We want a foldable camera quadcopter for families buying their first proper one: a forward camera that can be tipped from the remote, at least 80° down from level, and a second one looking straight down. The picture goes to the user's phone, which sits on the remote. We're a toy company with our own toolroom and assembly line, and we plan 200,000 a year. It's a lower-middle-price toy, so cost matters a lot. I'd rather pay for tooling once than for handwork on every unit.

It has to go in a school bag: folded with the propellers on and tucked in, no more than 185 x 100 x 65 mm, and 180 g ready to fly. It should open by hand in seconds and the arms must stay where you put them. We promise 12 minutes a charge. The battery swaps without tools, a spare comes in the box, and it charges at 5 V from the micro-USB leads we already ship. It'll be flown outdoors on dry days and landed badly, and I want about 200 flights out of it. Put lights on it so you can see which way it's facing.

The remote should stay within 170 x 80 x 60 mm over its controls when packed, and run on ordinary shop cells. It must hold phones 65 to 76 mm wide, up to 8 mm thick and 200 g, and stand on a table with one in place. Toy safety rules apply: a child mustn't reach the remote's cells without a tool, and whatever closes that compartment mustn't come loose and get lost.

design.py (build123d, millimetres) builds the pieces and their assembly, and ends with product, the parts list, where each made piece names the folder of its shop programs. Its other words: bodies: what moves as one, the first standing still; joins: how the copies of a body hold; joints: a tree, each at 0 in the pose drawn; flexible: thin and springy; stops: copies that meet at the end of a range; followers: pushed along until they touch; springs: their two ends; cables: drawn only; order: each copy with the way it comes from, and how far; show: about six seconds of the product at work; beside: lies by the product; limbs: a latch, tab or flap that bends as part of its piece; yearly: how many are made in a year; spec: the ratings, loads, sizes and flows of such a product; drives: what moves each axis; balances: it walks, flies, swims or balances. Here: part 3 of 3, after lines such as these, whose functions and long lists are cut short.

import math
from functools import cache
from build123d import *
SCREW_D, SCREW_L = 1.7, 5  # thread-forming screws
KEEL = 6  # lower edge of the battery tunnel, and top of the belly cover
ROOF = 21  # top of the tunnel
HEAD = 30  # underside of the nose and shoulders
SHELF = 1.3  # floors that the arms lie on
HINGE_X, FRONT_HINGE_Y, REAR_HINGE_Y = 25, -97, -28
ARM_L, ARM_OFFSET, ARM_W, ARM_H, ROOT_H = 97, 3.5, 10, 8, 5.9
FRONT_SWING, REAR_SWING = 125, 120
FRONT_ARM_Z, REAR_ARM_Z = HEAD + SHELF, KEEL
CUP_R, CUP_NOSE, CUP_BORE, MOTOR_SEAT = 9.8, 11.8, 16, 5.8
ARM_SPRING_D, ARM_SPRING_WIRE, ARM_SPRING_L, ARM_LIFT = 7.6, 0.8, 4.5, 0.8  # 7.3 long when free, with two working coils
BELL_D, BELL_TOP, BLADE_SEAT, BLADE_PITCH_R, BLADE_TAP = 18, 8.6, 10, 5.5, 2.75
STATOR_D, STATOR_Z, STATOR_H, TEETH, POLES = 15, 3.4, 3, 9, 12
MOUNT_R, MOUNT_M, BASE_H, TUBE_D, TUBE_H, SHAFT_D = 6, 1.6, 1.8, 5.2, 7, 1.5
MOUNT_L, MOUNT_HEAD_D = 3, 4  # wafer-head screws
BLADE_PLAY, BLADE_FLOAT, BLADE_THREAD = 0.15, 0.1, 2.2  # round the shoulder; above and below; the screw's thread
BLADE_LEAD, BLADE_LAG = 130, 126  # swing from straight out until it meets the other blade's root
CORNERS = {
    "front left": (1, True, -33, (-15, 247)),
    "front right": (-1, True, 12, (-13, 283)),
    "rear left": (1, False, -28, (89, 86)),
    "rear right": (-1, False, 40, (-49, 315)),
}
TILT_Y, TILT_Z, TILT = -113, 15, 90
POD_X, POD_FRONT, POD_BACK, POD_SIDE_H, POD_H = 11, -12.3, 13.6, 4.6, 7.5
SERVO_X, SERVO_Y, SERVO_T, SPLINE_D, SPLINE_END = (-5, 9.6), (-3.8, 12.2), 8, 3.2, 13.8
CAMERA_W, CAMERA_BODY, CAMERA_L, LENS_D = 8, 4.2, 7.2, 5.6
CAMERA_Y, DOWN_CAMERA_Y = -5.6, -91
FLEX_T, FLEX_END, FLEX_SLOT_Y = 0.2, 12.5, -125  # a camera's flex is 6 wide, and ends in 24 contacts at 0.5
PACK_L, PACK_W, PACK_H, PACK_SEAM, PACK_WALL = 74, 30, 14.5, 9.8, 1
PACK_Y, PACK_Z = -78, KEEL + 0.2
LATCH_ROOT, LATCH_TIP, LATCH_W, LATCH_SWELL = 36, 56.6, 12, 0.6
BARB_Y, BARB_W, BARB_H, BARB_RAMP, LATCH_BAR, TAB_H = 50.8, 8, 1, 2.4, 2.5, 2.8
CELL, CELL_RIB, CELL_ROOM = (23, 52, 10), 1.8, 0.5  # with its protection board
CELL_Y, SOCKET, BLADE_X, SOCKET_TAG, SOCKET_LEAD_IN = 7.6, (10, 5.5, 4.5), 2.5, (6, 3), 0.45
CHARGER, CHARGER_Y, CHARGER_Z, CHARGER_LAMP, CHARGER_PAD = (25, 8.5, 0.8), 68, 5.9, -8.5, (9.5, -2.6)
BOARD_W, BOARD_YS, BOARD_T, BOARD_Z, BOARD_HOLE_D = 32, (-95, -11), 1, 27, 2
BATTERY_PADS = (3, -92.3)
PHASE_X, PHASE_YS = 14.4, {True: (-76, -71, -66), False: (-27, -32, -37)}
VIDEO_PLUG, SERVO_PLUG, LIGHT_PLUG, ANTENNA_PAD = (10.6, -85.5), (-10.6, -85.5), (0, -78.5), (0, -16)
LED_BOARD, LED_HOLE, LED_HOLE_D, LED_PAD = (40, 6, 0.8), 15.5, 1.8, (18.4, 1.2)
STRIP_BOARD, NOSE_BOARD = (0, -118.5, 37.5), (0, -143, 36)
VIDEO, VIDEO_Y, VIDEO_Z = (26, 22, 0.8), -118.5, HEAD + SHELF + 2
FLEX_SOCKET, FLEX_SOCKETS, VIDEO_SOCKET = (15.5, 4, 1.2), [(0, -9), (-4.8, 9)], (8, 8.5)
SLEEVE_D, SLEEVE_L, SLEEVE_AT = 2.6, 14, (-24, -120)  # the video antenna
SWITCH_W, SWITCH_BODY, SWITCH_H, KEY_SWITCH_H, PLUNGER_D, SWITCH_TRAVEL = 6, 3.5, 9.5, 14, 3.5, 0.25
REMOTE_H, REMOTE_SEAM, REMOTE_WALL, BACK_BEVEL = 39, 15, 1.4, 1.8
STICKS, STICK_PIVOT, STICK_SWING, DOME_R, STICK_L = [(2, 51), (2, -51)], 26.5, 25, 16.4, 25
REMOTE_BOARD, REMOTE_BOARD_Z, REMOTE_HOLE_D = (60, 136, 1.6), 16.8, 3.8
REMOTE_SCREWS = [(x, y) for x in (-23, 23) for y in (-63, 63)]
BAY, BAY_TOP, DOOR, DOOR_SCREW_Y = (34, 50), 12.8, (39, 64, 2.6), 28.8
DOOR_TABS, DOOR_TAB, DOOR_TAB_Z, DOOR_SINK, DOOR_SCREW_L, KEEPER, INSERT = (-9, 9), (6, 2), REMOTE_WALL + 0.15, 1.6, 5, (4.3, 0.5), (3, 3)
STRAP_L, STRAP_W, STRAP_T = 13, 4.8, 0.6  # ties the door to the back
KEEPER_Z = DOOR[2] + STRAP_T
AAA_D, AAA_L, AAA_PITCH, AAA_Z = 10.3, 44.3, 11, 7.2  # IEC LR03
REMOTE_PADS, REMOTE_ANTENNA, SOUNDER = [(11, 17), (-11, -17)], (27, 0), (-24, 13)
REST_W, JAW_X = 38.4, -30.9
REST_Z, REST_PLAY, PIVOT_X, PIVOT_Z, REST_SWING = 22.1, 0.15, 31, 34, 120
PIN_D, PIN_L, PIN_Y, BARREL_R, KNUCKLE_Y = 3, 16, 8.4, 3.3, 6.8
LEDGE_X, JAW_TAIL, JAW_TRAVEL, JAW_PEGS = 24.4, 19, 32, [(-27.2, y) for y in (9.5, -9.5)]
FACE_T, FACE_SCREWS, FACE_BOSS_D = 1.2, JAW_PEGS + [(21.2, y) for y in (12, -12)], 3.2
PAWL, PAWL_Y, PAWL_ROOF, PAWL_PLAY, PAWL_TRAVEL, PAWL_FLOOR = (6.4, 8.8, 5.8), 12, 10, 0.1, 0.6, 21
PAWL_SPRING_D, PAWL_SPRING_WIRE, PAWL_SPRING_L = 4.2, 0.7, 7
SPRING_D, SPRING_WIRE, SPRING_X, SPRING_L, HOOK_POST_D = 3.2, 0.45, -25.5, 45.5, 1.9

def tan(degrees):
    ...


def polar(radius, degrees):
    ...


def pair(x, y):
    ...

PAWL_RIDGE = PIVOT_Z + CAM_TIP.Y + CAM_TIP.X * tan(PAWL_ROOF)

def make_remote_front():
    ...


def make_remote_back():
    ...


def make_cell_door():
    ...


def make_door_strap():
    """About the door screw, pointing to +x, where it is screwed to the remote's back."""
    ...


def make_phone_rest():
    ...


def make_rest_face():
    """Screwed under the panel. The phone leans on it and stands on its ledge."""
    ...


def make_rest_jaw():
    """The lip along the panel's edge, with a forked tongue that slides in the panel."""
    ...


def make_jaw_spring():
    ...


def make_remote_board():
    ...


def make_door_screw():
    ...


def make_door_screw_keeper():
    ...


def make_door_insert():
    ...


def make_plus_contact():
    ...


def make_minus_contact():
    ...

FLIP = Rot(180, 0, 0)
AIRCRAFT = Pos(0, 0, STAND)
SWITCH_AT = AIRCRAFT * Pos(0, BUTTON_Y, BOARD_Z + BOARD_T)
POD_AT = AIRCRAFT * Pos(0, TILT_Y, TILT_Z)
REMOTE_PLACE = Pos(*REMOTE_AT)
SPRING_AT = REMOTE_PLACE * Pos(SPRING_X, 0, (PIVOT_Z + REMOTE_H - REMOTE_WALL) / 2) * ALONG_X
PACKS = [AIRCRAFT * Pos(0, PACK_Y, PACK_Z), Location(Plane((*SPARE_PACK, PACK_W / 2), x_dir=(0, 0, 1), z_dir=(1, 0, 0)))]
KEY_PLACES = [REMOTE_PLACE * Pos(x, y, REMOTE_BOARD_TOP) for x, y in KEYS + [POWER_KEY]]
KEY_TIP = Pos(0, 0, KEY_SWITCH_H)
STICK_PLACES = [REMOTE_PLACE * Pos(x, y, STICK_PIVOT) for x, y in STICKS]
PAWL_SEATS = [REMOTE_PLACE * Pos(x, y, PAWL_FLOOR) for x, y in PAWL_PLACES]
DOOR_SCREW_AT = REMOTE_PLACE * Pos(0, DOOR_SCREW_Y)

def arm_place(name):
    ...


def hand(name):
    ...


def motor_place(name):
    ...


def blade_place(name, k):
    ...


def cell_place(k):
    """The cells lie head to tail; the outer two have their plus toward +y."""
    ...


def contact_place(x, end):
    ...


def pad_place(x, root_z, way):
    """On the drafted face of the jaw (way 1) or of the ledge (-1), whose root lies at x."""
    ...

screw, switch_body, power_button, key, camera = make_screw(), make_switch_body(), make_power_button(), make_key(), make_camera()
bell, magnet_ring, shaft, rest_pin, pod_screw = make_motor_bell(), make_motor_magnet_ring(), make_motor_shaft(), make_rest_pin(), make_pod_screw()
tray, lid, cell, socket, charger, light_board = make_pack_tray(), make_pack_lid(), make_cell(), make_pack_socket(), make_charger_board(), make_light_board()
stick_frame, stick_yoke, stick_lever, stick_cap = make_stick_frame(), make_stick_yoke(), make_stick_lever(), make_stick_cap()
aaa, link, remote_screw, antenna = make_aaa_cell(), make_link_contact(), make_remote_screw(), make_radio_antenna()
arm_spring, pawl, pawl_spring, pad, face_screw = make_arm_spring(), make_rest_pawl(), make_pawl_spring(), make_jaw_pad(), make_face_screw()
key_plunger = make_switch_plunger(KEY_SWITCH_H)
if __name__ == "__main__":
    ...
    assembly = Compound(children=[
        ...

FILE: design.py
        *[place * socket for place in PACKS],  # Pack socket
        *[place * Pos(0, CHARGER_Y, CHARGER_Z) * charger for place in PACKS],  # Charger board
        REMOTE_PLACE * make_remote_back(),  # Remote back-1
        REMOTE_PLACE * make_remote_front(),  # Remote front-1
        REMOTE_PLACE * make_phone_rest(),  # Phone rest-1
        REMOTE_PLACE * make_rest_face(),  # Rest face-1
        REMOTE_PLACE * make_rest_jaw(),  # Rest jaw-1
        SPRING_AT * make_jaw_spring(),  # Jaw spring-1
        *[REMOTE_PLACE * Pos(x, y, PIVOT_Z - FACE_T) * FLIP * face_screw for x, y in FACE_SCREWS],  # Face screw
        pad_place(JAW_X, PIVOT_Z + REST_PLAY, 1) * pad,  # Jaw pad-1
        pad_place(LEDGE_X, PIVOT_Z - 1, -1) * pad,  # Jaw pad-2
        *[seat * Pos(0, 0, PAWL_RIDGE - PAWL_FLOOR) * pawl for seat in PAWL_SEATS],  # Rest pawl
        *[seat * pawl_spring for seat in PAWL_SEATS],  # Pawl spring
        *[REMOTE_PLACE * Pos(PIVOT_X, side * PIN_Y, PIVOT_Z) * Rot(-90 * side, 0, 0) * rest_pin for side in (1, -1)],  # Rest pin
        REMOTE_PLACE * Pos(0, 0, REMOTE_BOARD_Z) * make_remote_board(),  # Remote board-1
        *[REMOTE_PLACE * Pos(x, y, REMOTE_BOARD_Z - REMOTE_WALL) * FLIP * remote_screw for x, y in REMOTE_SCREWS],  # Remote screw
        REMOTE_PLACE * Pos(*REMOTE_ANTENNA, REMOTE_BOARD_Z) * Rot(0, 180, 0) * antenna,  # Radio antenna-2
        *[place * switch_body for place in KEY_PLACES],  # Key switch body
        *[place * key_plunger for place in KEY_PLACES],  # Key switch plunger
        *[place * KEY_TIP * key for place in KEY_PLACES[:4]],  # Blue key
        *[place * KEY_TIP * key for place in KEY_PLACES[4:8]],  # Grey key
        KEY_PLACES[8] * KEY_TIP * power_button,  # Power key-1
        *[place * stick_frame for place in STICK_PLACES],  # Stick gimbal frame
        *[place * stick_yoke for place in STICK_PLACES],  # Stick gimbal yoke
        *[place * stick_lever for place in STICK_PLACES],  # Stick gimbal lever
        *[place * stick_cap for place in STICK_PLACES],  # Stick cap
        *[cell_place(k) * aaa for k in range(3)],  # Remote cell
        *[contact_place(-end * AAA_PITCH / 2, end) * link for end in (1, -1)],  # Link contact
        contact_place(AAA_PITCH, 1) * make_plus_contact(),  # Plus contact-1
        contact_place(-AAA_PITCH, -1) * make_minus_contact(),  # Minus contact-1
        REMOTE_PLACE * make_cell_door(),  # Cell door-1
        DOOR_SCREW_AT * Pos(0, 0, DOOR_SINK) * FLIP * make_door_screw(),  # Door screw-1
        DOOR_SCREW_AT * Pos(0, 0, DOOR[2]) * make_door_strap(),  # Door strap-1
        DOOR_SCREW_AT * Pos(STRAP_L, 0, DOOR[2]) * FLIP * face_screw,  # Strap screw-1
        DOOR_SCREW_AT * Pos(0, 0, KEEPER_Z) * make_door_screw_keeper(),  # Door screw keeper-1
        DOOR_SCREW_AT * Pos(0, 0, KEEPER_Z + KEEPER[1]) * FLIP * make_door_insert(),  # Door insert-1
    ])


# ---------------------------------------------------------------- product

UP, DOWN = [0, 0, 1], [0, 0, -1]
BLACK, ORANGE, GREY, MILKY, SMOKE = "#2b2c2e plastic", "#ff5a1e plastic", "#c9c9c1 plastic", "#f0eef0 plastic", "#747578 plastic"
MOTOR = "brushless outrunner motor 1503, 3200 KV, 3.7 V, 3 A, 9 slots, 12 poles, N35 magnets"
SERVO = "micro servo 2 g, 3.7 V, plastic gears, potentiometer, 0.02 N m"
SWITCH = "click push switch TS-1102S, 6 mm square, {} high, SMD, 1.6 N, 12 V 50 mA"
SWITCH_HEIGHTS = (("Power", SWITCH_H), ("Key", KEY_SWITCH_H))
STICK = "joystick gimbal 15 mm with two 5k potentiometers and centring springs"
TAPPING = {"bought": f"TAPPING {SCREW_D}x{SCREW_L}"}


def numbered(piece, *numbers):
    return [f"{piece}-{n}" for n in numbers]


def xyz(place, *point):
    return [round(v, 3) for v in (place * Pos(*point) if point else place).position]


def moulded(folder, finish, material="ABS", **more):
    return {"folder": folder, "material": material, "finish": finish, **more}


def unit(name, material, finish, grams, **more):
    return {"bought": name, "material": material, "finish": finish, "grams": grams, **more}


def thread(male, d, pitch, x, y, z0, z1):
    return {"male": male, "d": d, "pitch": pitch, "from": [x, y, z0], "to": [x, y, z1]}


def corner(name):
    """The copies at one corner of the aircraft."""
    n = list(CORNERS).index(name) + 1
    letter, m = "A" if hand(name) > 0 else "B", (n + 1) // 2
    return {
        "arm": f"Arm {letter}-{m}", "cover": f"{name.capitalize()} {'leg' if CORNERS[name][1] else 'foot'}-1",
        "spring": f"Arm spring-{n}", "arm screws": numbered("Arm screw", 3 * n - 2, 3 * n - 1, 3 * n), "motor screws": numbered("Motor screw", 3 * n - 2, 3 * n - 1, 3 * n),
        "stator": [f"Motor base-{n}", f"Motor stator-{n}", f"Motor winding-{n}", *numbered("Motor bearing", 2 * n - 1, 2 * n)],
        "rotor": [f"Motor bell-{n}", f"Motor magnet ring-{n}", f"Motor shaft-{n}"],
        "blades": numbered(f"Propeller blade {letter}", 2 * m - 1, 2 * m), "blade screws": numbered("Blade screw", 2 * n - 1, 2 * n),
    }


def pack_copies(n):
    return [f"{piece}-{n}" for piece in ("Pack tray", "Pack lid", "Battery cell", "Pack socket", "Charger board")]


def swing_of(name):
    return FRONT_SWING if CORNERS[name][1] else REAR_SWING


def straight_out(name, k):
    """The turn of a blade's hinge, anticlockwise, that opens it."""
    _, _, line, headings = CORNERS[name]
    return (line + 180 * k - headings[k] + 180) % 360 - 180


PARTS = {name: corner(name) for name in CORNERS}
KEY_CAPS = numbered("Blue key", 1, 2, 3, 4) + numbered("Grey key", 1, 2, 3, 4) + ["Power key-1"]
CONTACTS = [*numbered("Link contact", 1, 2), "Plus contact-1", "Minus contact-1"]
BODIES = {
    "fuselage": ["Lower shell-1"],
    "camera pod": ["Pod top-1", "Pod bottom-1", "Pod screw-1", "Pod screw-2", "Tilt servo case-1", "Front camera-1"],
    "button": ["Power button-1", "Power switch plunger-1"],
    "pack": pack_copies(1),
    "spare pack": pack_copies(2),
    "remote": ["Remote back-1", "Remote front-1", "Remote board-1", "Radio antenna-2", "Cell door-1", *CONTACTS, *numbered("Remote screw", 1, 2, 3, 4), "Door screw-1", "Door screw keeper-1",
               "Door insert-1", "Door strap-1", "Strap screw-1", *numbered("Pawl spring", 1, 2), *numbered("Remote cell", 1, 2, 3), *numbered("Stick gimbal frame", 1, 2), *numbered("Key switch body", *range(1, 10))],
    "phone rest": ["Phone rest-1", "Rest face-1", "Jaw spring-1", "Jaw pad-2", *numbered("Face screw", 1, 2, 3, 4), *numbered("Rest pin", 1, 2)],
    "phone jaw": ["Rest jaw-1", "Jaw pad-1"],
    **{f"phone rest pawl {n}": [f"Rest pawl-{n}"] for n in (1, 2)},
    **{f"stick yoke {n}": [f"Stick gimbal yoke-{n}"] for n in (1, 2)},
    **{f"stick {n}": [f"Stick gimbal lever-{n}", f"Stick cap-{n}"] for n in (1, 2)},
    **{f"key {n}": [f"Key switch plunger-{n}", cap] for n, cap in enumerate(KEY_CAPS, 1)},
}
SHUT_IN = ("Jaw spring", "Pawl spring", "Rest pin", "Rest face", "Jaw pad-2", "Door screw keeper", "Pack socket", "Charger board")
BESIDE = [copy for body, copies in BODIES.items() if body.startswith(("spare", "remote", "phone", "stick", "key")) for copy in copies if not copy.startswith(SHUT_IN)]
ARMS_OPEN = {f"{name} fold.turn": swing_of(name) for name in CORNERS}
BLADES_OPEN = {f"{name} blade {k + 1}": straight_out(name, k) for name in CORNERS for k in (0, 1)}
JOINTS, STOPS, FOLLOWERS, DRIVES = [], [], [], []
SPRINGS = [{"copy": "Jaw spring-1", "from": ["phone jaw", xyz(SPRING_AT)], "to": ["phone rest", xyz(SPRING_AT, 0, 0, SPRING_L)]}]
for name, parts in PARTS.items():
    place, shell = arm_place(name), "Lower shell-1" if CORNERS[name][1] else "Belly cover-1"
    BODIES[f"{name} arm"] = [parts["arm"], parts["cover"], *parts["arm screws"], *parts["motor screws"], *parts["stator"]]
    BODIES[f"{name} rotor"] = parts["rotor"] + parts["blade screws"]
    # As an arm turns, its teeth climb out of their seats and lift it against its spring
    JOINTS.append({"name": f"{name} fold", "type": "turn-slide", "on": "fuselage", "moves": f"{name} arm", "at": xyz(place, 0, 0, ROOT_H / 2), "axis": [0, 0, -hand(name)],
                   "range": {"turn": [0, swing_of(name)], "slide": sorted([0, -hand(name) * ARM_LIFT])}, "holds_by": [shell, parts["cover"]], "lifted": True,
                   **({"after": {"front right fold.turn": FRONT_SWING}} if name == "front left" else {})})
    STOPS += [{"joint": f"{name} fold.turn", "at": at, "between": [parts["cover"], shell]} for at in (0, swing_of(name))]
    FOLLOWERS.append({"joint": f"{name} fold.slide", "between": [parts["cover"], shell], "toward": hand(name)})
    SPRINGS.append({"copy": parts["spring"], "from": [f"{name} arm", xyz(place, 0, 0, ROOT_H)], "to": ["fuselage", xyz(place, 0, 0, ROOT_H + ARM_SPRING_L)]})
    JOINTS.append({"name": f"{name} rotor", "type": "hinge", "on": f"{name} arm", "moves": f"{name} rotor", "at": xyz(motor_place(name), 0, 0, STATOR_Z), "axis": [0, 0, -hand(name)],
                   "after": {**ARMS_OPEN, **BLADES_OPEN}})
    DRIVES.append({"joint": f"{name} rotor", "by": [parts["stator"][1], parts["rotor"][1]], "rated": 0.005, "peak": 0.008, "speed": 52000})
    for k in (0, 1):
        out, (clockwise, anticlockwise) = straight_out(name, k), (BLADE_LEAD, BLADE_LAG) if hand(name) > 0 else (BLADE_LAG, BLADE_LEAD)
        BODIES[f"{name} blade {k + 1}"] = [parts["blades"][k]]
        JOINTS.append({"name": f"{name} blade {k + 1}", "type": "hinge", "on": f"{name} rotor", "moves": f"{name} blade {k + 1}", "at": xyz(blade_place(name, k), 0, 0, 2), "axis": UP,
                       "range": [out - clockwise, out + anticlockwise], "holds_by": "load", "after": {**ARMS_OPEN, f"{name} blade {2 - k}": straight_out(name, 1 - k)}})

for n, seat in enumerate(PAWL_SEATS, 1):
    JOINTS.append({"name": f"rest pawl {n}", "type": "slide", "on": "remote", "moves": f"phone rest pawl {n}", "at": xyz(seat, 0, 0, PAWL_SPRING_L), "axis": DOWN, "range": [-0.1, PAWL_TRAVEL]})
    FOLLOWERS.append({"joint": f"rest pawl {n}", "between": [f"Rest pawl-{n}", "Phone rest-1"], "toward": -1})
    SPRINGS.append({"copy": f"Pawl spring-{n}", "from": ["remote", xyz(seat)], "to": [f"phone rest pawl {n}", xyz(seat, 0, 0, PAWL_SPRING_L)]})
LATCH_BOX, LATCH_LIFT = [[-LATCH_W / 2 - 0.4, LATCH_ROOT, -TAB_H - 0.1], [LATCH_W / 2 + 0.4, LATCH_TIP + 0.4, PACK_WALL + LATCH_SWELL + 0.1]], 4.8
LIMBS = [{"name": "pack latch", "of": "Pack tray-1", "box": LATCH_BOX, "at": xyz(PACKS[0], 0, LATCH_ROOT, PACK_WALL / 2), "axis": [1, 0, 0], "range": [0, LATCH_LIFT]}]
STOPS += [{"joint": "phone rest", "at": at, "between": [copy, "Remote front-1"]} for at, copy in ((0, "Rest jaw-1"), (REST_SWING, "Phone rest-1"))]
STOPS.append({"joint": "phone jaw", "at": JAW_TRAVEL, "between": ["Rest jaw-1", "Phone rest-1"]})
DRIVES.append({"joint": "camera tilt", "by": ["Tilt servo case-1", "Tilt servo output-1"], "rated": 0.007, "peak": 0.02, "speed": 60})
JOINTS += [
    {"name": "camera tilt", "type": "hinge", "on": "fuselage", "moves": "camera pod", "at": xyz(POD_AT), "axis": [1, 0, 0], "range": [0, TILT]},
    {"name": "power button", "type": "slide", "on": "fuselage", "moves": "button", "at": xyz(SWITCH_AT, 0, 0, SWITCH_BODY), "axis": DOWN, "range": [0, SWITCH_TRAVEL]},
    {"name": "pack", "type": "slide", "on": "fuselage", "moves": "pack", "at": xyz(PACKS[0], 0, PACK_L / 2, PACK_H / 2), "axis": [0, 1, 0], "range": [0, PACK_L + 4], "comes_out": True,
     "holds_by": ["pack latch", "Belly cover-1"], "after": {"pack latch": LATCH_LIFT}},
    {"name": "take remote", "type": "slide", "on": "fuselage", "moves": "remote", "at": xyz(REMOTE_PLACE), "axis": [1, 0, 0], "range": [0, 125], "loose": True},
    {"name": "take spare pack", "type": "slide", "on": "fuselage", "moves": "spare pack", "at": xyz(PACKS[1]), "axis": [0, -1, 0], "range": [0, 160], "loose": True},
    {"name": "phone rest", "type": "hinge", "on": "remote", "moves": "phone rest", "at": xyz(REMOTE_PLACE, PIVOT_X, 0, PIVOT_Z), "axis": [0, 1, 0], "range": [0, REST_SWING],
     "holds_by": ["Rest pawl-1", "Phone rest-1"]},
    {"name": "phone jaw", "type": "slide", "on": "phone rest", "moves": "phone jaw", "at": xyz(SPRING_AT), "axis": [-1, 0, 0], "range": [0, JAW_TRAVEL]},
    # A thumb moves each stick, and the springs inside the bought gimbal bring it back to the middle
    *[{"name": f"stick {n} {way}", "type": "hinge", "on": on, "moves": moves, "at": xyz(place), "axis": axis, "range": [-STICK_SWING, STICK_SWING], "holds_by": "hand"}
      for n, place in enumerate(STICK_PLACES, 1) for way, on, moves, axis in (("across", "remote", f"stick yoke {n}", [1, 0, 0]), ("ahead", f"stick yoke {n}", f"stick {n}", [0, 1, 0]))],
    *[{"name": f"key {n}", "type": "slide", "on": "remote", "moves": f"key {n}", "at": xyz(place, 0, 0, SWITCH_BODY), "axis": DOWN, "range": [0, SWITCH_TRAVEL]} for n, place in enumerate(KEY_PLACES, 1)],
]


def lead(d, colour, *runs):
    """A wire or flex through corners, bent at each to 3.2 diameters, and 1 at least. A run is (body, place, corners)."""
    spots = [(body, (place * Pos(*point)).position) for body, place, points in runs for point in points]
    ways = [(b - a).normalized() for (_, a), (_, b) in zip(spots, spots[1:])]
    through = [(*spots[0], ways[0])]
    for (body, point), come, go in zip(spots[1:], ways, ways[1:]):
        back = max(3.2 * d, 1) * tan(come.get_angle(go) / 2)
        through += [(body, point - come * back, come), (body, point + go * back, go)] if back > 0.1 else [(body, point, go)]
    through.append((*spots[-1], ways[-1]))
    return {"d": d, "finish": f"{colour} plastic", "through": [[body, [round(v, 2) for v in point], [round(v, 3) for v in way]] for body, point, way in through]}


def phase_lead(name, k):
    """One of a motor's three wires: down the cup, along the arm, round the eye, and in a loop to the board."""
    side, front, *_ = CORNERS[name]
    z, x, top = 2.55 + 0.75 * k, ARM_OFFSET + 0.9 * (k - 1), BOARD_Z + BOARD_T
    in_arm = [(x, ARM_L - 5.3, MOTOR_SEAT + 2.4), (x, ARM_L - 5.3, z), (x, ARM_L - 9, z), (6.55, ARM_L - 13.5, z), (6.55, 11, z), (4.55, 2, z), (4.55, -1.65, z), (2.42, -4.19, z), (-0.9, -4.75, z), (-3.3, -7, z)]
    level, y = FRONT_ARM_Z + z, PHASE_YS[front][k]
    if front:
        inside = [(PHASE_X, FRONT_HINGE_Y + 15, level), (PHASE_X, y, level), (PHASE_X, y, top)]
    else:
        rise = 19 - 0.75 * k
        inside = [(rise, REAR_HINGE_Y, 24), (rise, REAR_HINGE_Y, 32 + k), (PHASE_X, y, 32 + k), (PHASE_X, y, top)]
    colour = ("red", "black", "white")[k]
    moving = lead(0.7, colour, (f"{name} arm", arm_place(name), [(hand(name) * p[0], *p[1:]) for p in in_arm]))
    fixed = lead(0.7, colour, ("fuselage", AIRCRAFT, [(side * p[0], *p[1:]) for p in inside]))
    return {**moving, "through": moving["through"] + fixed["through"]}


def servo_lead(k, colour):
    """Through the hollow trunnion, aft in the right cheek, and up past the main board."""
    z, x, (plug_x, plug_y) = 0.55 * (1 - k), -8.3 - 0.6 * k, SERVO_PLUG
    cheek_run = [(-13.9, 0, z), (-13.9, 3.3, z), (-12, 6.4, z), (-12, 21 - 0.5 * z, z)]
    beyond = [(x, -96, 20.5 + z), (x, -96, 37), (plug_x + k - 1, plug_y, 37), (plug_x + k - 1, plug_y, BOARD_TOP)]
    return lead(0.5, colour, ("camera pod", POD_AT, [(SERVO_X[0], 0, z)]), ("fuselage", POD_AT, cheek_run), ("fuselage", AIRCRAFT, beyond))


def fixed_lead(d, colour, *points):
    return lead(d, colour, ("fuselage", AIRCRAFT, points))


BOARD_TOP, VIDEO_TOP, SOCKET_Z = BOARD_Z + BOARD_T, VIDEO_Z + VIDEO[2] + 2.4, PACK_SEAM - SOCKET[2] / 2
SLEEVE_Z, FLEX_Z = HEAD + SHELF + SLEEVE_D / 2, VIDEO_Z + VIDEO[2] + FLEX_SOCKET[2] / 2
POLES_OF = ((1, "red"), (-1, "black"))
POWER_LEAD = [(CELL[0] / 2 - 1, CELL_Y, SOCKET_Z), (CELL[0] / 2 - 1, SOCKET_TAG[1], SOCKET_Z), (*SOCKET_TAG, SOCKET_Z)]
CHARGER_LEAD = [(10.9, CELL_Y, 5.6), (10.9, CELL_Y - 2.2, 5.6), (10.9, CELL_Y - 2.2, 1.7), (10.9, CELL_Y + CELL[1] - 2, 1.7), *[(CHARGER_PAD[0], CHARGER_Y + CHARGER_PAD[1], z) for z in (1.7, CHARGER_Z)]]
# The front camera's flex leaves the pod's top, and lies under the nose in a loop that the tilt draws out; it goes on under the video module to its front socket
FRONT_FLEX = [(0, FLEX_SLOT_Y - 8, TILT_Z + POD_H + 2), (0, FLEX_SLOT_Y - 8, HEAD - 2), (0, FLEX_SLOT_Y, HEAD - 2), (0, FLEX_SLOT_Y, VIDEO_Z - 1),
              *[(0, VIDEO_Y - VIDEO[1] / 2 - 1.8, z) for z in (VIDEO_Z - 1, FLEX_Z)], (0, VIDEO_Y - VIDEO[1] / 2, FLEX_Z)]
DOWN_FLEX = [*[(0, DOWN_CAMERA_Y - CAMERA_W / 2 + 0.3, KEEL + 1.8 + CAMERA_BODY + up) for up in (0, 1.5)], *[(FLEX_SOCKETS[1][0], -96, z) for z in (ROOF - 1.5, FLEX_Z)],
             (FLEX_SOCKETS[1][0], VIDEO_Y + VIDEO[1] / 2, FLEX_Z)]

CABLES = [
    *[phase_lead(name, k) for name in CORNERS for k in range(3)],
    *[fixed_lead(1.4, colour, (s * BLADE_X, PACK_Y - 4.5, PACK_Z + SOCKET_Z), (s * BATTERY_PADS[0], BATTERY_PADS[1], PACK_Z + SOCKET_Z), (s * BATTERY_PADS[0], BATTERY_PADS[1], BOARD_Z)) for s, colour in POLES_OF],
    lead(FLEX_T, "orange", ("camera pod", POD_AT, [(0, CAMERA_Y - 0.3, z) for z in (CAMERA_W / 2, POD_H + 2)]), ("fuselage", AIRCRAFT, FRONT_FLEX)),
    *[servo_lead(k, colour) for k, colour in enumerate(("brown", "red", "yellow"))],
    fixed_lead(FLEX_T, "orange", *DOWN_FLEX),
    *[fixed_lead(0.6, colour, (VIDEO_PLUG[0] + k, VIDEO_PLUG[1], BOARD_TOP), (VIDEO_PLUG[0] + k, VIDEO_PLUG[1], 38.6), *[(VIDEO_SOCKET[0] + k, VIDEO_Y + VIDEO_SOCKET[1], z) for z in (38.6, VIDEO_TOP)])
      for k, colour in ((-1, "black"), (0, "red"), (1, "white"))],
    *[fixed_lead(0.6, colour, (LIGHT_PLUG[0] + s / 2, LIGHT_PLUG[1], BOARD_TOP), (LIGHT_PLUG[0] + s / 2, LIGHT_PLUG[1], 34), (s * 5, -82, 36), (s * 5, -90, 36),
                 (s * LED_PAD[1], -95, 35), (s * LED_PAD[1], STRIP_BOARD[1] + LED_PAD[0], 35), (s * LED_PAD[1], STRIP_BOARD[1] + LED_PAD[0], STRIP_BOARD[2])) for s, colour in POLES_OF],
    *[fixed_lead(0.6, colour, (s * LED_PAD[1], STRIP_BOARD[1] - LED_PAD[0], STRIP_BOARD[2]), (s * LED_PAD[1], STRIP_BOARD[1] - LED_PAD[0], 33.4 + s / 2), (15.5, -138.6, 33.4 + s / 2),
                 (LED_PAD[0], NOSE_BOARD[1] - s * LED_PAD[1], 33.4 + s / 2), (LED_PAD[0], NOSE_BOARD[1] - s * LED_PAD[1], NOSE_BOARD[2])) for s, colour in POLES_OF],
    fixed_lead(0.8, "grey", (-11.8, VIDEO_Y + 4.5, VIDEO_Z + VIDEO[2]), (-11.8, VIDEO_Y + 4.5, 37), (-19, VIDEO_Y + 8.5, 37), (SLEEVE_AT[0], SLEEVE_AT[1] + 4, SLEEVE_Z), (*SLEEVE_AT, SLEEVE_Z)),
    *[lead(1.4, colour, (body, place, [(s * x, y, z) for x, y, z in POWER_LEAD])) for body, place in zip(("pack", "spare pack"), PACKS) for s, colour in POLES_OF],
    *[lead(0.6, colour, (body, place, [(s * x, y, z) for x, y, z in CHARGER_LEAD])) for body, place in zip(("pack", "spare pack"), PACKS) for s, colour in POLES_OF],
    *[lead(0.7, colour, ("remote", REMOTE_PLACE, [(x, s * (BAY[1] / 2 - 0.6), AAA_Z + 4.2), (x, s * (BAY[1] / 2 - 1.6), 15), (x, y, 15), (x, y, REMOTE_BOARD_Z + 1.2)])) for (s, colour), (x, y) in zip(POLES_OF, REMOTE_PADS)],
]


def put(copies, way=None, travel=20, **more):
    return {"put": [copies] if isinstance(copies, str) else copies, **({"from": way, "travel": travel} if way else {}), **more}


def blade_steps(name):
    """The blade that lies lower goes on first."""
    parts, first = PARTS[name], BLADE_UNDER[name]
    return [put(parts["blades"][first], UP), put(parts["blades"][1 - first], UP), put(parts["blade screws"], UP)]


def arm_group(name):
    parts = PARTS[name]
    steps = [put(parts["arm"]), put(parts["stator"] + parts["rotor"], UP), put(parts["motor screws"], DOWN), put(parts["cover"], DOWN), put(parts["arm screws"], DOWN)]
    return {"group": name, "steps": steps + ([] if CORNERS[name][1] else blade_steps(name))}


def pack_group(n):
    tray, lid, cell, socket, charger = pack_copies(n)
    way = UP if n == 1 else [1, 0, 0]
    return {"group": f"pack {n}", "steps": [put(tray), put([cell, socket, charger], way), put(lid, way)]}


FRONT, REAR = list(CORNERS)[:2], list(CORNERS)[2:]
BLADE_UNDER = {"front left": 0, "front right": 0, "rear left": 1, "rear right": 1}
ORDER = [
    put("Lower shell-1"),
    {"group": "camera", "steps": [
        put("Pod bottom-1"), put(["Tilt servo case-1", "Tilt servo output-1"], UP), put("Front camera-1", UP), put("Pod top-1", UP), put(numbered("Pod screw", 1, 2), DOWN),
        put("Left cheek-1", [1, 0, 0]), put("Right cheek-1", [-1, 0, 0])]},
    put("@camera", DOWN, 30),
    put("Battery connector-1", DOWN),
    {"group": "belly", "steps": [put("Belly cover-1"), put("Down camera-1", UP), *[step for name in REAR for step in (arm_group(name), put(f"@{name}", UP, 30))]]},
    put("@belly", DOWN, 35),
    put(numbered("Belly screw", 3, 4), DOWN),
    put([PARTS[name]["spring"] for name in REAR], UP, 35),
    put(["Video module-1", "Video antenna-1"], UP),
    put(numbered("Light board", 1, 2), UP),
    {"group": "board", "steps": [put("Main board-1"), put("Radio antenna-1", UP), put("Tail light-1", [0, 1, 0]), put(["Power switch body-1", "Power switch plunger-1"], UP), put("Power button-1", UP)]},
    put("@board", UP, 30),
    put(numbered("Board screw", 1, 2, 3, 4), UP, 30),
    *[step for name in FRONT for step in (arm_group(name), put(f"@{name}", UP, 55), put(PARTS[name]["spring"], UP))],
    # All four arms now stand on their posts, and the fuselage is open above: here every lead is soldered or plugged in, and the aircraft is tried.
    # The arms stay swung open while the top shell goes on and is screwed down, so that its rear shoulders and the driver pass them
    {"group": "top", "steps": [put("Top shell-1"), put(["Light strip-1", "Nose lens-1"], DOWN)]},
    put("@top", UP, 50),
    put(numbered("Shell screw", 1, 2, 3, 4) + numbered("Belly screw", 1, 2), DOWN, 45),
    *blade_steps("front right"),
    *blade_steps("front left"),
    pack_group(1),
    put("@pack 1", [0, 1, 0], PACK_L + 8),
    pack_group(2),
    put("@pack 2", UP, 40),
    {"group": "remote", "steps": [
        put("Remote back-1"), put("Door insert-1", DOWN), put(CONTACTS, DOWN),
        {"group": "remote board", "steps": [
            put("Remote board-1"), put("Radio antenna-2", DOWN), *[put([f"Key switch body-{n}", f"Key switch plunger-{n}"], UP) for n in range(1, 10)],
            *[put([f"Stick gimbal {part}-{n}" for part in ("frame", "yoke", "lever")], UP) for n in (1, 2)], put(KEY_CAPS + numbered("Stick cap", 1, 2), UP)]},
        put("@remote board", UP),
        {"group": "remote front", "steps": [
            put("Remote front-1"), put(numbered("Pawl spring", 1, 2), UP), put(numbered("Rest pawl", 1, 2), UP),
            {"group": "rest", "steps": [put("Phone rest-1"), put("Rest jaw-1", DOWN), put("Jaw spring-1", DOWN), put("Rest face-1", DOWN), put(numbered("Face screw", 1, 2, 3, 4), DOWN),
                                        put(numbered("Jaw pad", 1, 2), DOWN)]},
            put("@rest", UP), *[{"put": [f"Rest pin-{n}"], "path": [[0, side * (PIN_L + 1), 0], [-4, 0, 0], [0, 0, -20]]} for n, side in ((1, 1), (2, -1))]]},
        put("@remote front", UP, 35), put(numbered("Remote screw", 1, 2, 3, 4), DOWN, 30),
        put(numbered("Remote cell", 1, 2, 3), DOWN), put("Door screw keeper-1", DOWN), put("Door strap-1", DOWN), put("Strap screw-1", DOWN),
        put("Cell door-1", turn={"at": xyz(REMOTE_PLACE, 0, -DOOR[1] / 2 - 0.4, REMOTE_WALL), "axis": [-1, 0, 0], "angle": 8}, path=[[0, 3, -0.45], [0, 0, -20]]), put("Door screw-1", DOWN)]},
    put("@remote", [1, 0, 0], 80),
]
CAMERA = unit("camera module 8 x 8, 2 MP CMOS, 2.8 V 0.2 W, on a 24-way flex", "FR4 and PC", "black plastic", 0.6)
CONTACT = {"material": "spring steel", "finish": "nickel"}

product = {
    "name": "Folding dual-camera quadcopter",
    "yearly": 200000,
    "pieces": {
        "Top shell": moulded("top_shell", ORANGE),
        "Lower shell": moulded("lower_shell", BLACK),
        "Belly cover": moulded("belly_cover", BLACK),
        "Light strip": moulded("light_strip", MILKY, "PC"),
        "Nose lens": moulded("nose_lens", MILKY, "PC"),
        "Power button": moulded("power_button", ORANGE),
        "Arm A": moulded("arm_a", BLACK),
        "Arm B": moulded("arm_b", BLACK),
        "Front left leg": moulded("front_left_leg", BLACK),
        "Front right leg": moulded("front_right_leg", BLACK),
        "Rear left foot": moulded("rear_left_foot", BLACK),
        "Rear right foot": moulded("rear_right_foot", BLACK),
        "Propeller blade A": moulded("blade_a", SMOKE, "PA6"),
        "Propeller blade B": moulded("blade_b", SMOKE, "PA6"),
        "Pod top": moulded("pod_top", BLACK),
        "Pod bottom": moulded("pod_bottom", BLACK),
        "Left cheek": moulded("left_cheek", BLACK),
        "Right cheek": moulded("right_cheek", BLACK),
        "Pack tray": moulded("pack_tray", BLACK),
        "Pack lid": moulded("pack_lid", BLACK),
        "Remote front": moulded("remote_front", GREY),
        "Remote back": moulded("remote_back", GREY),
        "Cell door": moulded("cell_door", GREY),
        "Door strap": moulded("door_strap", GREY, "PA6"),
        "Phone rest": moulded("phone_rest", GREY),
        "Rest face": moulded("rest_face", GREY),
        "Rest jaw": moulded("rest_jaw", GREY),
        "Rest pawl": moulded("rest_pawl", GREY, "acetal (POM)"),
        "Jaw pad": {"folder": "jaw_pad", "material": "rubber", "finish": "black rubber"},
        **{f"{use} spring": {"folder": f"{use.lower()}_spring", "material": "spring steel", "finish": "steel"} for use in ("Jaw", "Arm", "Pawl")},
        "Stick cap": moulded("stick_cap", "#18191b plastic"),
        "Blue key": moulded("key", "#566580 plastic"),
        "Grey key": moulded("key", "#a6a6a2 plastic"),
        "Power key": moulded("power_button", "#8e8e8c plastic"),
        # The colour of a board is its solder mask
        "Main board": {"folder": "main_board", "material": "FR4", "finish": "blue plastic"},
        "Light board": {"folder": "light_board", "material": "FR4", "finish": "white plastic"},
        "Charger board": {"folder": "charger_board", "material": "FR4", "finish": "green plastic"},
        "Remote board": {"folder": "remote_board", "material": "FR4", "finish": "yellow plastic"},
        "Motor base": unit(MOTOR, "aluminium 6061-T6", "aluminium", 0.6, threads=[thread(False, MOUNT_M, 0.35, *xyz(Pos(polar(MOUNT_R, way)))[:2], 0, BASE_H) for way in (90, 210, 330)]),
        "Motor stator": unit(MOTOR, "electrical steel M270-35A", "dark green paint", 2),
        "Motor winding": unit(MOTOR, "copper", "copper", 1.4),
        "Motor bearing": unit(MOTOR, "bearing steel 100Cr6", "steel", 0.13),  # 681XZZ, 1.5 x 4 x 2
        "Motor bell": unit(MOTOR, "aluminium 6061-T6", "aluminium", 0.6, threads=[thread(False, MOUNT_M, 0.35, x, 0, BLADE_SEAT, BLADE_SEAT - BLADE_TAP) for x, _ in pair(BLADE_PITCH_R, 0)]),
        "Motor magnet ring": unit(MOTOR, "steel and NdFeB", "nickel", 1.9),
        "Motor shaft": unit(MOTOR, "stainless steel 420", "steel", 0.15),
        "Tilt servo case": unit(SERVO, "POM", "dark blue plastic", 2),
        "Tilt servo output": unit(SERVO, "POM", "white plastic", 0.1),
        "Front camera": CAMERA,
        "Down camera": CAMERA,
        "Video module": unit("Wi-Fi video module for two cameras, 2.4 GHz, 3.7 V 1 W", "FR4", "dark green paint", 2.5),
        "Video antenna": unit("2.4 GHz sleeve antenna on a coaxial lead", "brass", "brass", 0.3),
        "Radio antenna": unit("2.4 GHz wire antenna, 31 long, insulated", "copper", "white plastic", 0.08),
        "Tail light": unit("LED 2 x 5 x 7, red, diffused, 20 mA", "epoxy", "red plastic", 0.15),
        "Battery cell": unit("lithium polymer pouch cell 102350, 3.7 V, 1.1 Ah, 15 C, with protection board and thermistor", "foil pouch, lithium polymer", "silver foil", 22),
        "Pack socket": unit("battery blade socket with lead-ins and side tags, 2 poles at 5 mm, 15 A", "PA6 and brass", "black plastic", 0.5),
        "Battery connector": unit("battery blade plug, 2 poles at 5 mm, 15 A", "PA6 and brass", "black plastic", 0.5),
        **{f"{use} switch body": unit(SWITCH.format(high), "PA6", "black plastic", 0.25) for use, high in SWITCH_HEIGHTS},
        **{f"{use} switch plunger": unit(SWITCH.format(high), "POM", "black plastic", 0.1) for use, high in SWITCH_HEIGHTS},
        "Stick gimbal frame": unit(STICK, "steel and POM", "zinc steel", 4),
        "Stick gimbal yoke": unit(STICK, "POM", "black plastic", 0.5),
        "Stick gimbal lever": unit(STICK, "POM", "white plastic", 0.7),
        "Remote cell": {"bought": "CELL AAA"},
        "Link contact": {"bought": "AAA double battery contact with spring", "grams": 0.6, "flexible": True, **CONTACT},
        "Plus contact": {"bought": "AAA plus battery contact with solder tag", "grams": 0.25, **CONTACT},
        "Minus contact": {"bought": "AAA minus battery contact with spring and solder tag", "grams": 0.35, "flexible": True, **CONTACT},
        **{f"{use} screw": TAPPING for use in ("Shell", "Belly", "Board", "Arm")},
        "Door screw": {"bought": f"ISO7045 M2x{DOOR_SCREW_L}"},
        "Door screw keeper": unit("retaining washer for M2, 4.3 x 0.5, which grips the thread", "PA6", "white plastic", 0.01),
        "Door insert": {"bought": f"INSERT M2x{INSERT[1]}"},
        **{f"{use} screw": unit("countersunk thread-forming screw 1.4 x 4, cross head 2.6", "steel", "nickel", 0.05, threads=[thread(True, 1.4, -0.45, 0, 0, -0.6, -4)]) for use in ("Face", "Strap")},
        "Pod screw": {"bought": "TAPPING 1.4x5"},
        "Remote screw": {"bought": "TAPPING 2.2x9.5"},
        "Rest pin": {"bought": f"ISO2338 {PIN_D}x{PIN_L}"},
        # A dry nylon patch locks it in the motor's base; at 0.03 N m its wide head presses the arm with 9 MPa
        "Motor screw": unit("wafer-head screw M1.6 x 3, cross head 4, with nylon patch", "steel", "black oxide", 0.1, threads=[thread(True, MOUNT_M, 0.35, 0, 0, 0, -MOUNT_L)]),
        "Blade screw": unit("shoulder screw M1.6, shoulder 2.5 x 4.3, flat cross head 4.4, with locking patch", "steel", "nickel", 0.25, threads=[thread(True, MOUNT_M, 0.35, 0, 0, 0, -BLADE_THREAD)]),
    },
    "bodies": BODIES,
    "joins": [
        ["Light strip-1", "Top shell-1", "glue"], ["Nose lens-1", "Top shell-1", "glue"],
        ["Light board-1", "Lower shell-1", "glue"], ["Light board-2", "Lower shell-1", "glue"], ["Video module-1", "Lower shell-1", "glue"], ["Video antenna-1", "Lower shell-1", "glue"],
        ["Down camera-1", "Belly cover-1", "glue"], ["Front camera-1", "Pod bottom-1", "glue"],
        ["Tilt servo output-1", "Left cheek-1", "press"],
        ["Tail light-1", "Main board-1", "solder"], ["Radio antenna-1", "Main board-1", "solder"], ["Radio antenna-2", "Remote board-1", "solder"],
        # A cap that rests on its plunger is kept there by the shell over its flange
        ["Power switch body-1", "Main board-1", "solder"], ["Power button-1", "Power switch plunger-1", "rests"],
        ["Jaw pad-1", "Rest jaw-1", "glue"], ["Jaw pad-2", "Rest face-1", "glue"],
        # The cell lies on adhesive tape; the socket and the charger are shut in between ribs
        *[join for tray, lid, cell, *_ in map(pack_copies, (1, 2)) for join in ([lid, tray, "snap"], [cell, tray, "glue"])],
        *[join for n, cap in enumerate(KEY_CAPS, 1) for join in ([f"Key switch body-{n}", "Remote board-1", "solder"], [cap, f"Key switch plunger-{n}", "rests"])],
        *[join for n in (1, 2) for join in ([f"Stick gimbal frame-{n}", "Remote board-1", "solder"], [f"Stick cap-{n}", f"Stick gimbal lever-{n}", "press"])],
        *[[copy, "Remote back-1", "press"] for copy in ("Door insert-1", *CONTACTS)],
        # Screws clamp the remote's front, board, door and strap to its back, and the contacts' springs hold the cells
        *[[copy, "Remote back-1", "rests"] for copy in ("Remote front-1", "Remote board-1", "Cell door-1", "Door strap-1")], *[[cell, "Cell door-1", "rests"] for cell in numbered("Remote cell", 1, 2, 3)],
    ],
    "joints": JOINTS,
    "stops": STOPS,
    "limbs": LIMBS,
    "springs": SPRINGS,
    "followers": FOLLOWERS,
    "drives": DRIVES,
    "balances": True,
    "beside": BESIDE,
    # VBAT: the cell, 3.7 V, 4.3 A in hover and 12 A at most, through the blade connector and two 20 AWG leads to J1 of the main board.
    #   Each motor (1.5 A in hover, 3 A at most): three MOSFET half bridges and a controller that reads its back-EMF; three 28 AWG wires through the arm, from J2 to J5.
    #   Lights (100 mA): J8, and the tail light (20 mA) on the board itself, switched by a MOSFET.
    # VSW: VBAT behind a MOSFET, so that the power button turns it off.
    #   Video module (0.3 A): J6, with its serial line; it feeds both cameras through their 24-way flexes.
    #   Tilt servo (0.2 A): J7, with its pulse line, through the hollow trunnion.
    # +3V0: a regulator, 60 mA, for the flight controller, inertial sensor, barometer and radio. The power button wakes the flight controller, or puts all to sleep.
    # Stop: the remote's stop key, by radio; pulling the pack cuts all. The pack charges at 5 V, 0.3 A from its own micro-USB socket.
    # Remote: three AAA cells, 4.5 V, 40 mA, through two leads to its board.
    # The motors' and the supply's wires are soldered into the main board; a motor's wires have the length for the folded arm, and lie in a loop when it is open.
    # The plugs at J6 to J8 are not drawn
    "cables": CABLES,
    "order": ORDER,
    "show": [
        {"move": {"take remote": 125, "take spare pack": 160}, "seconds": 0.7},
        {"move": {"front right fold.turn": 25}, "seconds": 0.3},
        {"move": {f"{name} fold.turn": FRONT_SWING for name in FRONT}, "seconds": 0.9},
        {"move": {f"{name} fold.turn": REAR_SWING for name in REAR}, "seconds": 1},
        {"move": {**BLADES_OPEN, "phone rest": REST_SWING, "power button": SWITCH_TRAVEL, "key 9": SWITCH_TRAVEL}, "seconds": 0.7},
        {"light": True, "move": {"power button": 0, "key 9": 0, "phone jaw": 20}, "seconds": 0.3},
        {"move": {**{f"{name} rotor": 1080 for name in CORNERS}, "camera tilt": TILT, "stick 1 ahead": STICK_SWING, "stick 2 across": STICK_SWING}, "seconds": 1.5, "steady": True},
        {"move": {**{f"{name} rotor": 2160 for name in CORNERS}, "camera tilt": 0, "stick 1 ahead": 0, "stick 2 across": 0}, "seconds": 1.5, "steady": True},
    ],
    "spec": {"grams": 150, "volts": 3.7, "watts": 20, "run_hours": 0.2, "use": "toy, outdoor"},
}
